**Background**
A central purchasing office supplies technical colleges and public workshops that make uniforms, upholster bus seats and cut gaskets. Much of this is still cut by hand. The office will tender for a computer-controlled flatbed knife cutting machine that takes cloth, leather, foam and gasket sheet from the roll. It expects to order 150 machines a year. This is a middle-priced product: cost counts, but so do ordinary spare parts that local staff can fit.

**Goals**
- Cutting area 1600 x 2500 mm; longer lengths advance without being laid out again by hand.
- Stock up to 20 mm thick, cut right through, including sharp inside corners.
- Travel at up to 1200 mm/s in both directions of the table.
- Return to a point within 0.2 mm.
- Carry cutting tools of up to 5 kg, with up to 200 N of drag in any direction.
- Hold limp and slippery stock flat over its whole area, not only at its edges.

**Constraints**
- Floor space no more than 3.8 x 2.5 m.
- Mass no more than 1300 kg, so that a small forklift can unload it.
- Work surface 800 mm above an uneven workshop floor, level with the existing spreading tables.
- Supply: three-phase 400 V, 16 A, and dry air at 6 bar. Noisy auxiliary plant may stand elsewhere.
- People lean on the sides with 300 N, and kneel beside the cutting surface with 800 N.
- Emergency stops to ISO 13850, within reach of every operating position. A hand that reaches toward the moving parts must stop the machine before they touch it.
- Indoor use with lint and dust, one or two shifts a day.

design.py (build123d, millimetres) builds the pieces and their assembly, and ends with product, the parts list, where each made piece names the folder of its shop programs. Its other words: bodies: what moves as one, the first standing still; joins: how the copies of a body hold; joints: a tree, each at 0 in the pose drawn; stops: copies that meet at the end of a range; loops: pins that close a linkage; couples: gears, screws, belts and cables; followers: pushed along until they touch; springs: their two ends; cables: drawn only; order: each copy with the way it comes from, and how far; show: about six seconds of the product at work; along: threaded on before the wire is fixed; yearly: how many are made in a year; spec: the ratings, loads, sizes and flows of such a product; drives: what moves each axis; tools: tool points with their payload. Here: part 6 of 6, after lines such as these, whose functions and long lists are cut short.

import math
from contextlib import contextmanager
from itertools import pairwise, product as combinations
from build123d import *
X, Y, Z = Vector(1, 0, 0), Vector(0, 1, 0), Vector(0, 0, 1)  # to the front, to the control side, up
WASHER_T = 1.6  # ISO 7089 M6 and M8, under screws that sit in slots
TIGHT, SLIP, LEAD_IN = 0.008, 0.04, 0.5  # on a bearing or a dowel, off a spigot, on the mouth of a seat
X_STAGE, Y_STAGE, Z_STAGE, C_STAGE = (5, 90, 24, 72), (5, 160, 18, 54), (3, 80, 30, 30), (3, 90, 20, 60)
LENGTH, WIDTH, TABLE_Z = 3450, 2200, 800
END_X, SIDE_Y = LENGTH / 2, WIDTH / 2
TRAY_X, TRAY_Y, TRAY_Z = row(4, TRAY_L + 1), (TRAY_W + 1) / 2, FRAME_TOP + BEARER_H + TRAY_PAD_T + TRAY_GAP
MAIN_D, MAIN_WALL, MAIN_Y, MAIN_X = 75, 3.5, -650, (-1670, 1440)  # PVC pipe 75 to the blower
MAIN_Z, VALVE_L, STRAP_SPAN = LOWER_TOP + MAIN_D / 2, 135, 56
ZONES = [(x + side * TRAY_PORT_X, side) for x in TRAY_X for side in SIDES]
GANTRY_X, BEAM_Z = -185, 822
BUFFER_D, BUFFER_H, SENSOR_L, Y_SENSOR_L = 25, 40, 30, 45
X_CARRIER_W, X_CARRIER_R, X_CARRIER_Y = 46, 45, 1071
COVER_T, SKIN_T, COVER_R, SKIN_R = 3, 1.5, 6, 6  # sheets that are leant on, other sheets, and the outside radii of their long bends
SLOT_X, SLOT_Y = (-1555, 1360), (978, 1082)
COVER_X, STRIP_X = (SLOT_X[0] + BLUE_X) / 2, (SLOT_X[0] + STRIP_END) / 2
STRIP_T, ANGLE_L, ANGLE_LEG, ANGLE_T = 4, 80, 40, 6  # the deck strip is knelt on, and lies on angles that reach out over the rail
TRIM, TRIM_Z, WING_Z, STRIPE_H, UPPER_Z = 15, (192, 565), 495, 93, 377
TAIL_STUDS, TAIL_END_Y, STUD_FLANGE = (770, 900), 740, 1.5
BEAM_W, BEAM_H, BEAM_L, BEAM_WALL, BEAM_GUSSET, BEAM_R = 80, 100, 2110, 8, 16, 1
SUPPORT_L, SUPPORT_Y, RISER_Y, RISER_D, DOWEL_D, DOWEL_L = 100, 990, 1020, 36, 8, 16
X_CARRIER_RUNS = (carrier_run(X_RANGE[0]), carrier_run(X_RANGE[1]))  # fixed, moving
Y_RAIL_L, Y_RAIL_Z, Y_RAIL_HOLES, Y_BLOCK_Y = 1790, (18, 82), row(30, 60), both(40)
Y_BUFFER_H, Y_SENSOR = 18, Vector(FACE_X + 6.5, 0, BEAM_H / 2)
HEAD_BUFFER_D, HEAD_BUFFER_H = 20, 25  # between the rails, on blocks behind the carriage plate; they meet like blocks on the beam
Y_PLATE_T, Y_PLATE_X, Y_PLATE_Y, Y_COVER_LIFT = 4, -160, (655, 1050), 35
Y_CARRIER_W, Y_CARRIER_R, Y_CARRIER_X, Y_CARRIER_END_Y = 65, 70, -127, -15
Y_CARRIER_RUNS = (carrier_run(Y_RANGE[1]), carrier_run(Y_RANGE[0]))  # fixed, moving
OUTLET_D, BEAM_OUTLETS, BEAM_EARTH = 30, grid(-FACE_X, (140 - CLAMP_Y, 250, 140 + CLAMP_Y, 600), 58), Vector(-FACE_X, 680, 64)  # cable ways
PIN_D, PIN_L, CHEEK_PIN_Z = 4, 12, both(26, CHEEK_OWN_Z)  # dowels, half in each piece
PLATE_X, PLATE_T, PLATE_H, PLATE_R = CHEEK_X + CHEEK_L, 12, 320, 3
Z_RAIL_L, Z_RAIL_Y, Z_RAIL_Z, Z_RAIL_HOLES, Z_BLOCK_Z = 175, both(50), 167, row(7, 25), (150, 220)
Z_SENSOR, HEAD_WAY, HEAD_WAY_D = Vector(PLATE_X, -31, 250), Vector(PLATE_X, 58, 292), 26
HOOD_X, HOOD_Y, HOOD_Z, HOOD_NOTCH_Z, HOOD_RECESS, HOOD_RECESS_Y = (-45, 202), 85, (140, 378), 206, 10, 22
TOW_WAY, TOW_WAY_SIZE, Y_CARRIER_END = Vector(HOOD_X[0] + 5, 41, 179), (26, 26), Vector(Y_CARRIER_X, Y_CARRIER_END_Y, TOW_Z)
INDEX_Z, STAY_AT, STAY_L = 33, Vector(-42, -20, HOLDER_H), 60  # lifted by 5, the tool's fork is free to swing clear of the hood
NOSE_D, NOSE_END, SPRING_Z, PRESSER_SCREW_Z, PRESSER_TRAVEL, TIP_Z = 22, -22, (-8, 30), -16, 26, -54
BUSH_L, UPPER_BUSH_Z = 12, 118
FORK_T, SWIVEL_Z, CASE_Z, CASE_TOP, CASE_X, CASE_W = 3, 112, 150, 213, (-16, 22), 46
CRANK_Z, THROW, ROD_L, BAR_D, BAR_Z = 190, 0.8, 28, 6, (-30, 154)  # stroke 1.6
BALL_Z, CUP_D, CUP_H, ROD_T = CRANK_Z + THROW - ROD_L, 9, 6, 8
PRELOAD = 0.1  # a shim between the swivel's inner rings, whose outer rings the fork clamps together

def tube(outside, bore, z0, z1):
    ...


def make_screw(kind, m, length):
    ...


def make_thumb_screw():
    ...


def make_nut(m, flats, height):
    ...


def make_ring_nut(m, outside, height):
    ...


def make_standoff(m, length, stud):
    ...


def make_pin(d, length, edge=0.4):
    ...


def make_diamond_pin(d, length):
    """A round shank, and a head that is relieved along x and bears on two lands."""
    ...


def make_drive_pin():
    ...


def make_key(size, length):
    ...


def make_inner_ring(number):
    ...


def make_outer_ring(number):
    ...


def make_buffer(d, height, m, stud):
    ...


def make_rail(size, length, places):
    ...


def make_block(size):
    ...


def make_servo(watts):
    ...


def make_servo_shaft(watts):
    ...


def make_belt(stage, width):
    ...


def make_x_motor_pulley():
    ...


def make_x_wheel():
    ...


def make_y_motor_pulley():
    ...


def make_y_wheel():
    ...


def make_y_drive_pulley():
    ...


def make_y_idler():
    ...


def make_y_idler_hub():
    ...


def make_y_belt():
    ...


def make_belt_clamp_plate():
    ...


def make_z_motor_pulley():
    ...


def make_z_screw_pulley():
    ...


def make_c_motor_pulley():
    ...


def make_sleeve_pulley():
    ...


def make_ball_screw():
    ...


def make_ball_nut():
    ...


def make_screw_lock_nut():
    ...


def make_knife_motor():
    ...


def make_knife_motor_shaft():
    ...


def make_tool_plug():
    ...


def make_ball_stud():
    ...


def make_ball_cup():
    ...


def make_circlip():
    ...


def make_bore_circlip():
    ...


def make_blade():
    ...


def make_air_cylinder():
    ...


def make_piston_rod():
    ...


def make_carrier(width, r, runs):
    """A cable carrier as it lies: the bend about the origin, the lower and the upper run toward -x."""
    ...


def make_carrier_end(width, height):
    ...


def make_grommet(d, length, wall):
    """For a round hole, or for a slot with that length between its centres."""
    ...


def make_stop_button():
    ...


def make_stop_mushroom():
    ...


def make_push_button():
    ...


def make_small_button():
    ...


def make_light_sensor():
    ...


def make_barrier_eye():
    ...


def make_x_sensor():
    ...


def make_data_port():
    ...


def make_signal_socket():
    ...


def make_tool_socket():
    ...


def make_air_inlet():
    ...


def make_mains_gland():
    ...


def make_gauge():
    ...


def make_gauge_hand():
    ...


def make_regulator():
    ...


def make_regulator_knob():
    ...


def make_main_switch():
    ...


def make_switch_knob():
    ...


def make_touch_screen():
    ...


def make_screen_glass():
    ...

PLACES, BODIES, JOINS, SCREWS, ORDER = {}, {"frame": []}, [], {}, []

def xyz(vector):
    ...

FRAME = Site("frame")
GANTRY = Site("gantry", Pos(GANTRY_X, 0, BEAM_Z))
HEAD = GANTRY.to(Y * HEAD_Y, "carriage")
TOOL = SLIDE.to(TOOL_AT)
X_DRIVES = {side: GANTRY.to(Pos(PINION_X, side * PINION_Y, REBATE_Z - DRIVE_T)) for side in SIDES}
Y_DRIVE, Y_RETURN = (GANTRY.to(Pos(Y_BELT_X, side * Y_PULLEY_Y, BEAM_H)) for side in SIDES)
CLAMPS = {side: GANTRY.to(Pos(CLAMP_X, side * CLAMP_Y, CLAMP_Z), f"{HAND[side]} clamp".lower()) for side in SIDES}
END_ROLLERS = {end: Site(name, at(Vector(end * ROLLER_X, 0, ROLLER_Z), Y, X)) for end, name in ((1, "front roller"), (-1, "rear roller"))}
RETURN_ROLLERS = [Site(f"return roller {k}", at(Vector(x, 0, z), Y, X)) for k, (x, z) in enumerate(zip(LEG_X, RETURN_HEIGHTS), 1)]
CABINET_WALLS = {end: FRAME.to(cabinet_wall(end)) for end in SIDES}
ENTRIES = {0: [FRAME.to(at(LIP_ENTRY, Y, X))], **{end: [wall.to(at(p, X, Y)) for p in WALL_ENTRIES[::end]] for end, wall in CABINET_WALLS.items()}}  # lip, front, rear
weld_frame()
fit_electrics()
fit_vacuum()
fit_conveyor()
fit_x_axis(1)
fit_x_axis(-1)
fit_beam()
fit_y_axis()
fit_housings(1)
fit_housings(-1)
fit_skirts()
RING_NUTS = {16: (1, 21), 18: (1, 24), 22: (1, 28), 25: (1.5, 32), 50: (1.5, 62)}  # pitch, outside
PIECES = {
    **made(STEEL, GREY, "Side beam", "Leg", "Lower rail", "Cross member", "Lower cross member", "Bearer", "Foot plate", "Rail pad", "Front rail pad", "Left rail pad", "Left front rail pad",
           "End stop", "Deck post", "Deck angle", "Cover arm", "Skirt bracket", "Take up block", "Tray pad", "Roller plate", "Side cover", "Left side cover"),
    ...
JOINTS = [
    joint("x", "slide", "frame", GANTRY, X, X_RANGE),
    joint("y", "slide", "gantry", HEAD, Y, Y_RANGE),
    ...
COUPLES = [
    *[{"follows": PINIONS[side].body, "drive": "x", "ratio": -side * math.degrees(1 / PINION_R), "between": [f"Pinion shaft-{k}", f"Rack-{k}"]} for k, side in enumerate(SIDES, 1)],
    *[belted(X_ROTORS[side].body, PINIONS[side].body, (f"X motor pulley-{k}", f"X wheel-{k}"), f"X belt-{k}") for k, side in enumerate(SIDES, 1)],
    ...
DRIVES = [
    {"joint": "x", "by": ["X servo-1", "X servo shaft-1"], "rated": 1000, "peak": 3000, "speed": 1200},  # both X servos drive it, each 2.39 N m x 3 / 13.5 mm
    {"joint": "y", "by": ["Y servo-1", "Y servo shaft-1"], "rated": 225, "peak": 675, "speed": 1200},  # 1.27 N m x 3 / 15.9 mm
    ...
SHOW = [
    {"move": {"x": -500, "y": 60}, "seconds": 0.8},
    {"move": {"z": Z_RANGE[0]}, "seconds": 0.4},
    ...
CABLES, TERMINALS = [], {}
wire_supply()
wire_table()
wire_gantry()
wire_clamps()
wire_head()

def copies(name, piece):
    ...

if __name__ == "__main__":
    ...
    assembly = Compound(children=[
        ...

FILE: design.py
        *copies("Head buffer", make_buffer(HEAD_BUFFER_D, HEAD_BUFFER_H, 6, 10)),  # Head buffer
        *copies("X sensor", make_x_sensor()),  # X sensor
        *copies("Outer ring 6002", make_outer_ring("6002")),  # Outer ring 6002
        *copies("Inner ring 6002", make_inner_ring("6002")),  # Inner ring 6002
        *copies("Outer ring 3202", make_outer_ring("3202")),  # Outer ring 3202
        *copies("Inner ring 3202", make_inner_ring("3202")),  # Inner ring 3202
        *copies("Bore circlip", make_bore_circlip()),  # Bore circlip
        *copies("Key 5x5x20", make_key(5, 20)),  # Key 5x5x20
        *copies("X wheel", make_x_wheel()),  # X wheel
        *copies("End washer", tube(20, 5.3, 0, 1.5)),  # End washer
        *copies("X servo", make_servo(750)),  # X servo
        *copies("X servo shaft", make_servo_shaft(750)),  # X servo shaft
        *copies("Nut M6", make_nut(6, 10, 5.2)),  # Nut M6
        *copies("X motor pulley", make_x_motor_pulley()),  # X motor pulley
        *copies("X belt", make_belt(X_STAGE, 15)),  # X belt
        *copies("Washer M5", tube(10, 5.3, 0, STRIP_T - COVER_T)),  # Washer M5
        *copies("Washer M6", tube(12, 6.4, 0, WASHER_T)),  # Washer M6
        *copies("Washer M8", tube(16, 8.4, 0, WASHER_T)),  # Washer M8
        *copies("Dowel", make_pin(DOWEL_D, DOWEL_L)),  # Dowel
        *copies("Diamond pin", make_diamond_pin(DOWEL_D, DOWEL_L)),  # Diamond pin
        *copies("Head dowel", make_pin(PIN_D, PIN_L)),  # Head dowel
        *copies("Head diamond pin", make_diamond_pin(PIN_D, PIN_L)),  # Head diamond pin
        *copies("Beam grommet", make_grommet(OUTLET_D, 0, BEAM_WALL)),  # Beam grommet
        *copies("Y carrier", make_carrier(Y_CARRIER_W, Y_CARRIER_R, Y_CARRIER_RUNS)),  # Y carrier
        *copies("Nut M4", make_nut(4, 7, 3.2)),  # Nut M4
        *copies("Air cylinder", make_air_cylinder()),  # Air cylinder
        *copies("Piston rod", make_piston_rod()),  # Piston rod
        *copies("Stop button", make_stop_button()),  # Stop button
        *copies("Stop mushroom", make_stop_mushroom()),  # Stop mushroom
        *copies("Ring nut M22", make_ring_nut(22, RING_NUTS[22][1], 5)),  # Ring nut M22
        *copies("Light sensor", make_light_sensor()),  # Light sensor
        *copies("Barrier sender", make_barrier_eye()),  # Barrier sender
        *copies("Barrier receiver", make_barrier_eye()),  # Barrier receiver
        *copies("Ring nut M18", make_ring_nut(18, RING_NUTS[18][1], 5)),  # Ring nut M18
        *copies("X carrier end", make_carrier_end(X_CARRIER_W, 22)),  # X carrier end
        *copies("Y rail", make_rail(15, Y_RAIL_L, Y_RAIL_HOLES)),  # Y rail
        *copies("Y block", make_block(15)),  # Y block
        *copies("Y buffer", tube(14, 6.4, 0, Y_BUFFER_H)),  # Y buffer
        *copies("Y servo", make_servo(400)),  # Y servo
        *copies("Y servo shaft", make_servo_shaft(400)),  # Y servo shaft
        *copies("Y motor pulley", make_y_motor_pulley()),  # Y motor pulley
        *copies("Y wheel", make_y_wheel()),  # Y wheel
        *copies("Y drive pulley", make_y_drive_pulley()),  # Y drive pulley
        *copies("Y motor belt", make_belt(Y_STAGE, 9)),  # Y motor belt
        *copies("Y idler hub", make_y_idler_hub()),  # Y idler hub
        *copies("Y idler", make_y_idler()),  # Y idler
        *copies("Y belt", make_y_belt()),  # Y belt
        *copies("Cover standoff", make_standoff(4, Y_COVER_LIFT, 6)),  # Cover standoff
        *copies("Y sensor", make_pin(8, Y_SENSOR_L)),  # Y sensor
        *copies("Sensor nut M8", make_nut(8, 13, 4)),  # Sensor nut M8
        *copies("Belt clamp plate", make_belt_clamp_plate()),  # Belt clamp plate
        *copies("Tow grommet", make_grommet(*TOW_WAY_SIZE, COVER_T)),  # Tow grommet
        *copies("Y carrier end", make_carrier_end(Y_CARRIER_W, 31)),  # Y carrier end
        *copies("Head grommet", make_grommet(HEAD_WAY_D, 0, PLATE_T)),  # Head grommet
        *copies("Z rail", make_rail(12, Z_RAIL_L, Z_RAIL_HOLES)),  # Z rail
        *copies("Z block", make_block(12)),  # Z block
        *copies("Sensor", make_pin(8, SENSOR_L)),  # Sensor
        *copies("Outer ring 7000", make_outer_ring("7000")),  # Outer ring 7000
        *copies("Inner ring 7000", make_inner_ring("7000")),  # Inner ring 7000
        *copies("Ball screw", make_ball_screw()),  # Ball screw
        *copies("Ball nut", make_ball_nut()),  # Ball nut
        *copies("Screw lock nut", make_screw_lock_nut()),  # Screw lock nut
        *copies("Z screw pulley", make_z_screw_pulley()),  # Z screw pulley
        *copies("Z servo", make_servo(200)),  # Z servo
        *copies("Z servo shaft", make_servo_shaft(200)),  # Z servo shaft
        *copies("Z motor pulley", make_z_motor_pulley()),  # Z motor pulley
        *copies("Z belt", make_belt(Z_STAGE, 9)),  # Z belt
        *copies("Outer ring 6808", make_outer_ring("6808")),  # Outer ring 6808
        *copies("Inner ring 6808", make_inner_ring("6808")),  # Inner ring 6808
        *copies("Key 4x4x10", make_key(4, 10)),  # Key 4x4x10
        *copies("Sleeve pulley", make_sleeve_pulley()),  # Sleeve pulley
        *copies("Sleeve nut", make_ring_nut(40, 58, 9)),  # Sleeve nut
        *copies("Stay rod", make_pin(6, STAY_L)),  # Stay rod
        *copies("Pointer", make_pin(12, 35)),  # Pointer
        *copies("C servo", make_servo(100)),  # C servo
        *copies("C servo shaft", make_servo_shaft(100)),  # C servo shaft
        *copies("C motor pulley", make_c_motor_pulley()),  # C motor pulley
        *copies("C belt", make_belt(C_STAGE, 9)),  # C belt
        *copies("Bush", tube(12.03, BAR_D + SLIP, 0, BUSH_L)),  # Bush
        *copies("Ball stud", make_ball_stud()),  # Ball stud
        *copies("Ball cup", make_ball_cup()),  # Ball cup
        *copies("Drive pin", make_drive_pin()),  # Drive pin
        *copies("Outer ring 6804", make_outer_ring("6804")),  # Outer ring 6804
        *copies("Inner ring 6804", make_inner_ring("6804")),  # Inner ring 6804
        *copies("Preload shim", tube(23.5, 20.1, 0, PRELOAD)),  # Preload shim
        *copies("Circlip", make_circlip()),  # Circlip
        *copies("Knife motor", make_knife_motor()),  # Knife motor
        *copies("Knife motor shaft", make_knife_motor_shaft()),  # Knife motor shaft
        *copies("Outer ring 698", make_outer_ring("698")),  # Outer ring 698
        *copies("Inner ring 698", make_inner_ring("698")),  # Inner ring 698
        *copies("Outer ring 625", make_outer_ring("625")),  # Outer ring 625
        *copies("Inner ring 625", make_inner_ring("625")),  # Inner ring 625
        *copies("Blade", make_blade()),  # Blade
        *copies("Tool plug", make_tool_plug()),  # Tool plug
        *copies("Thumb screw", make_thumb_screw()),  # Thumb screw
        *copies("Tool socket", make_tool_socket()),  # Tool socket
        *copies("Ring nut M16", make_ring_nut(16, RING_NUTS[16][1], 5)),  # Ring nut M16
        *copies("X carrier", make_carrier(X_CARRIER_W, X_CARRIER_R, X_CARRIER_RUNS)),  # X carrier
        *copies("Touch screen", make_touch_screen()),  # Touch screen
        *copies("Screen glass", make_screen_glass()),  # Screen glass
        *copies("Start button", make_push_button()),  # Start button
        *copies("Pause button", make_push_button()),  # Pause button
        *copies("Small button", make_small_button()),  # Small button
        *copies("Trim spacer", tube(10, 5.3, 0, TRIM - SKIN_T - STUD_FLANGE)),  # Trim spacer
        *copies("Signal socket", make_signal_socket()),  # Signal socket
        *copies("Mains gland", make_mains_gland()),  # Mains gland
        *copies("Ring nut M25", make_ring_nut(25, RING_NUTS[25][1], 5)),  # Ring nut M25
        *copies("Air inlet", make_air_inlet()),  # Air inlet
        *copies("Data port", make_data_port()),  # Data port
        *copies("Gauge", make_gauge()),  # Gauge
        *copies("Gauge hand", make_gauge_hand()),  # Gauge hand
        *copies("Regulator", make_regulator()),  # Regulator
        *copies("Regulator knob", make_regulator_knob()),  # Regulator knob
        *copies("Main switch", make_main_switch()),  # Main switch
        *copies("Switch knob", make_switch_knob()),  # Switch knob
        *copies("Button screw M4x8", make_screw("Button", 4, 8)),  # Button screw M4x8
        *copies("Button screw M4x12", make_screw("Button", 4, 12)),  # Button screw M4x12
        *copies("Button screw M4x20", make_screw("Button", 4, 20)),  # Button screw M4x20
        *copies("Button screw M5x10", make_screw("Button", 5, 10)),  # Button screw M5x10
        *copies("Button screw M5x12", make_screw("Button", 5, 12)),  # Button screw M5x12
        *copies("Button screw M5x20", make_screw("Button", 5, 20)),  # Button screw M5x20
        *copies("Button screw M6x16", make_screw("Button", 6, 16)),  # Button screw M6x16
        *copies("Button screw M6x25", make_screw("Button", 6, 25)),  # Button screw M6x25
        *copies("Button screw M8x35", make_screw("Button", 8, 35)),  # Button screw M8x35
        *copies("Cap screw M3x6", make_screw("Cap", 3, 6)),  # Cap screw M3x6
        *copies("Cap screw M3x8", make_screw("Cap", 3, 8)),  # Cap screw M3x8
        *copies("Cap screw M3x12", make_screw("Cap", 3, 12)),  # Cap screw M3x12
        *copies("Cap screw M3x25", make_screw("Cap", 3, 25)),  # Cap screw M3x25
        *copies("Cap screw M3x30", make_screw("Cap", 3, 30)),  # Cap screw M3x30
        *copies("Cap screw M4x8", make_screw("Cap", 4, 8)),  # Cap screw M4x8
        *copies("Cap screw M4x12", make_screw("Cap", 4, 12)),  # Cap screw M4x12
        *copies("Cap screw M4x16", make_screw("Cap", 4, 16)),  # Cap screw M4x16
        *copies("Cap screw M4x20", make_screw("Cap", 4, 20)),  # Cap screw M4x20
        *copies("Cap screw M5x8", make_screw("Cap", 5, 8)),  # Cap screw M5x8
        *copies("Cap screw M5x16", make_screw("Cap", 5, 16)),  # Cap screw M5x16
        *copies("Cap screw M5x20", make_screw("Cap", 5, 20)),  # Cap screw M5x20
        *copies("Cap screw M5x25", make_screw("Cap", 5, 25)),  # Cap screw M5x25
        *copies("Cap screw M6x25", make_screw("Cap", 6, 25)),  # Cap screw M6x25
        *copies("Cap screw M6x45", make_screw("Cap", 6, 45)),  # Cap screw M6x45
        *copies("Cap screw M6x50", make_screw("Cap", 6, 50)),  # Cap screw M6x50
        *copies("Cap screw M6x55", make_screw("Cap", 6, 55)),  # Cap screw M6x55
        *copies("Cap screw M6x100", make_screw("Cap", 6, 100)),  # Cap screw M6x100
        *copies("Cap screw M8x30", make_screw("Cap", 8, 30)),  # Cap screw M8x30
        *copies("Cap screw M10x20", make_screw("Cap", 10, 20)),  # Cap screw M10x20
        *copies("Cap screw M12x30", make_screw("Cap", 12, 30)),  # Cap screw M12x30
        *copies("Countersunk screw M3x8", make_screw("Countersunk", 3, 8)),  # Countersunk screw M3x8
        *copies("Countersunk screw M3x10", make_screw("Countersunk", 3, 10)),  # Countersunk screw M3x10
        *copies("Countersunk screw M4x8", make_screw("Countersunk", 4, 8)),  # Countersunk screw M4x8
        *copies("Countersunk screw M4x10", make_screw("Countersunk", 4, 10)),  # Countersunk screw M4x10
        *copies("Countersunk screw M4x12", make_screw("Countersunk", 4, 12)),  # Countersunk screw M4x12
        *copies("Countersunk screw M6x20", make_screw("Countersunk", 6, 20)),  # Countersunk screw M6x20
        *copies("Hexagon screw M8x80", make_screw("Hexagon", 8, 80)),  # Hexagon screw M8x80
        *copies("Set screw M3x4", make_screw("Set", 3, 4)),  # Set screw M3x4
        *copies("Set screw M3x6", make_screw("Set", 3, 6)),  # Set screw M3x6
        *copies("Set screw M4x5", make_screw("Set", 4, 5)),  # Set screw M4x5
        *copies("Set screw M6x6", make_screw("Set", 6, 6)),  # Set screw M6x6
    ])

product = {
    "name": "CNC flatbed knife cutting machine",
    "yearly": 150,
    "pieces": PIECES,
    "bodies": BODIES,
    "joins": JOINS,
    "joints": JOINTS,
    "couples": COUPLES,
    "loops": [{"between": ["knife drive", "slide"], "type": "slot", "at": xyz(TOOL.point(Vector(STAY_AT.X, STAY_AT.Y, SWIVEL_Z - FORK_T / 2))), "axis": xyz(Z),
               "along": xyz(Vector(STAY_AT.X, STAY_AT.Y).normalized())},
              {"between": ["rod", "knife"], "type": "ball", "at": xyz(TOOL.point(Z * BALL_Z)), "axis": xyz(X)}],
    "stops": [{"joint": "presser", "at": lift, "between": ["Presser foot-1", "Thumb screw-1"]} for lift in (0, PRESSER_TRAVEL)],
    "followers": [{"joint": "presser", "between": ["Presser foot-1", "Felt belt-1"], "toward": -1}],
    "springs": [{"copy": "Presser spring-1", "from": ["spindle", xyz(TOOL.point(Z * SPRING_Z[1]))], "to": ["presser", xyz(TOOL.point(Z * SPRING_Z[0]))]}],
    "drives": DRIVES,
    "tools": [{"on": "Sleeve-1", "at": xyz(TOOL.point(Z * TIP_Z)), "payload_kg": 5}],
    # Mains, 3 x 400 V + N + PE, 16 A: gland, breaker under its flap in the rear panel, terminal strip, main switch, filter, two contactors in series. PE goes on to lugs on the rear panel, cabinet, frame, right skirt and beam.
    # 230 V behind the contactors, 10 A a phase: the five servo drives and the 48 V supply. 230 V ahead of them, 1 A: the 24 V supply.
    # 48 V, 7.3 A, from its supply: knife driver. 24 V, 8.3 A, from its supply: controller, screen, safety relay, barrier relay, head board and the cabinet's fan (0.2 A, lead of 3).
    # 24 V, 4 A, through the safety relay: valve board. 5 V, 0.1 A, from the head board: pointer.
    # X servos (14 A peak) and their encoders: X servo drives, hybrid cables of 7 through the X carrier; the left one crosses in the beam. Each motor cable has an earth core.
    # Y servo (8.4 A peak), Z servo (4.8 A) and C servo (3 A) with their encoders: small servo drives 1 to 3, hybrid cables of 7; Z and C go on through the Y carrier.
    # Z brake (0.3 A): valve board, two cores of the Z cable. Zone valves (0.4 A each) and clamp valve: valve board, leads of 4.
    # Knife motor (6 A peak) and its Hall sensors: knife driver, cable of 6 through both carriers, tool socket, tool lead.
    # Y, Z and index sensors and pointer: head board, signal cable of 6 to the controller. X sensors, light sensors, the clamps' reed switches, buttons, screen and sockets: controller inputs.
    # Eight stop buttons, and the two light barriers through their relay: both channels of the safety relay. Its instant contact makes the controller brake the axes.
    # After 0.1 s its delayed contacts take the torque off all six drives (cables of 4), drop both contactors and cut the valve board, so that the Z brake closes and the clamps rise.
    # The first side button resets the relay, if the mirror contacts of both contactors are shut.
    # Dry air, 6 bar: inlet, first regulator (4 bar), clamp valve, both cylinders. The second regulator is for a pneumatic tool, and its outlet is plugged. The zone valves are shut for a feed.
    # The blower stands apart with its own starter and relief valve, which a front socket commands.
    "cables": CABLES,
    "order": ORDER,
    "show": SHOW,
    "spec": {"size": [LENGTH, WIDTH, BEAM_Z + HOOD_Z[1]], "grams": 1000000, "volts": 400, "watts": 3000,
             "loads": [{"on": "Tool holder-1", "newtons": 200, "way": xyz(-X)},
                       {"on": "Side cover-1", "newtons": 300, "way": xyz(-Y), "at": [COVER_X, SIDE_Y, TABLE_Z - 30]},
                       {"on": "Deck strip-1", "newtons": 800, "way": xyz(-Z), "at": [STRIP_X, SLOT_Y[0] - 30, TABLE_Z]}],
             "flows": [{"of": "air", "bar": 0.25, "in": [ZONES[1][0], -TRAY_Y, TRAY_Z], "out": [MAIN_X[0] + 10, MAIN_Y, MAIN_Z], "bore": 36}]},
}
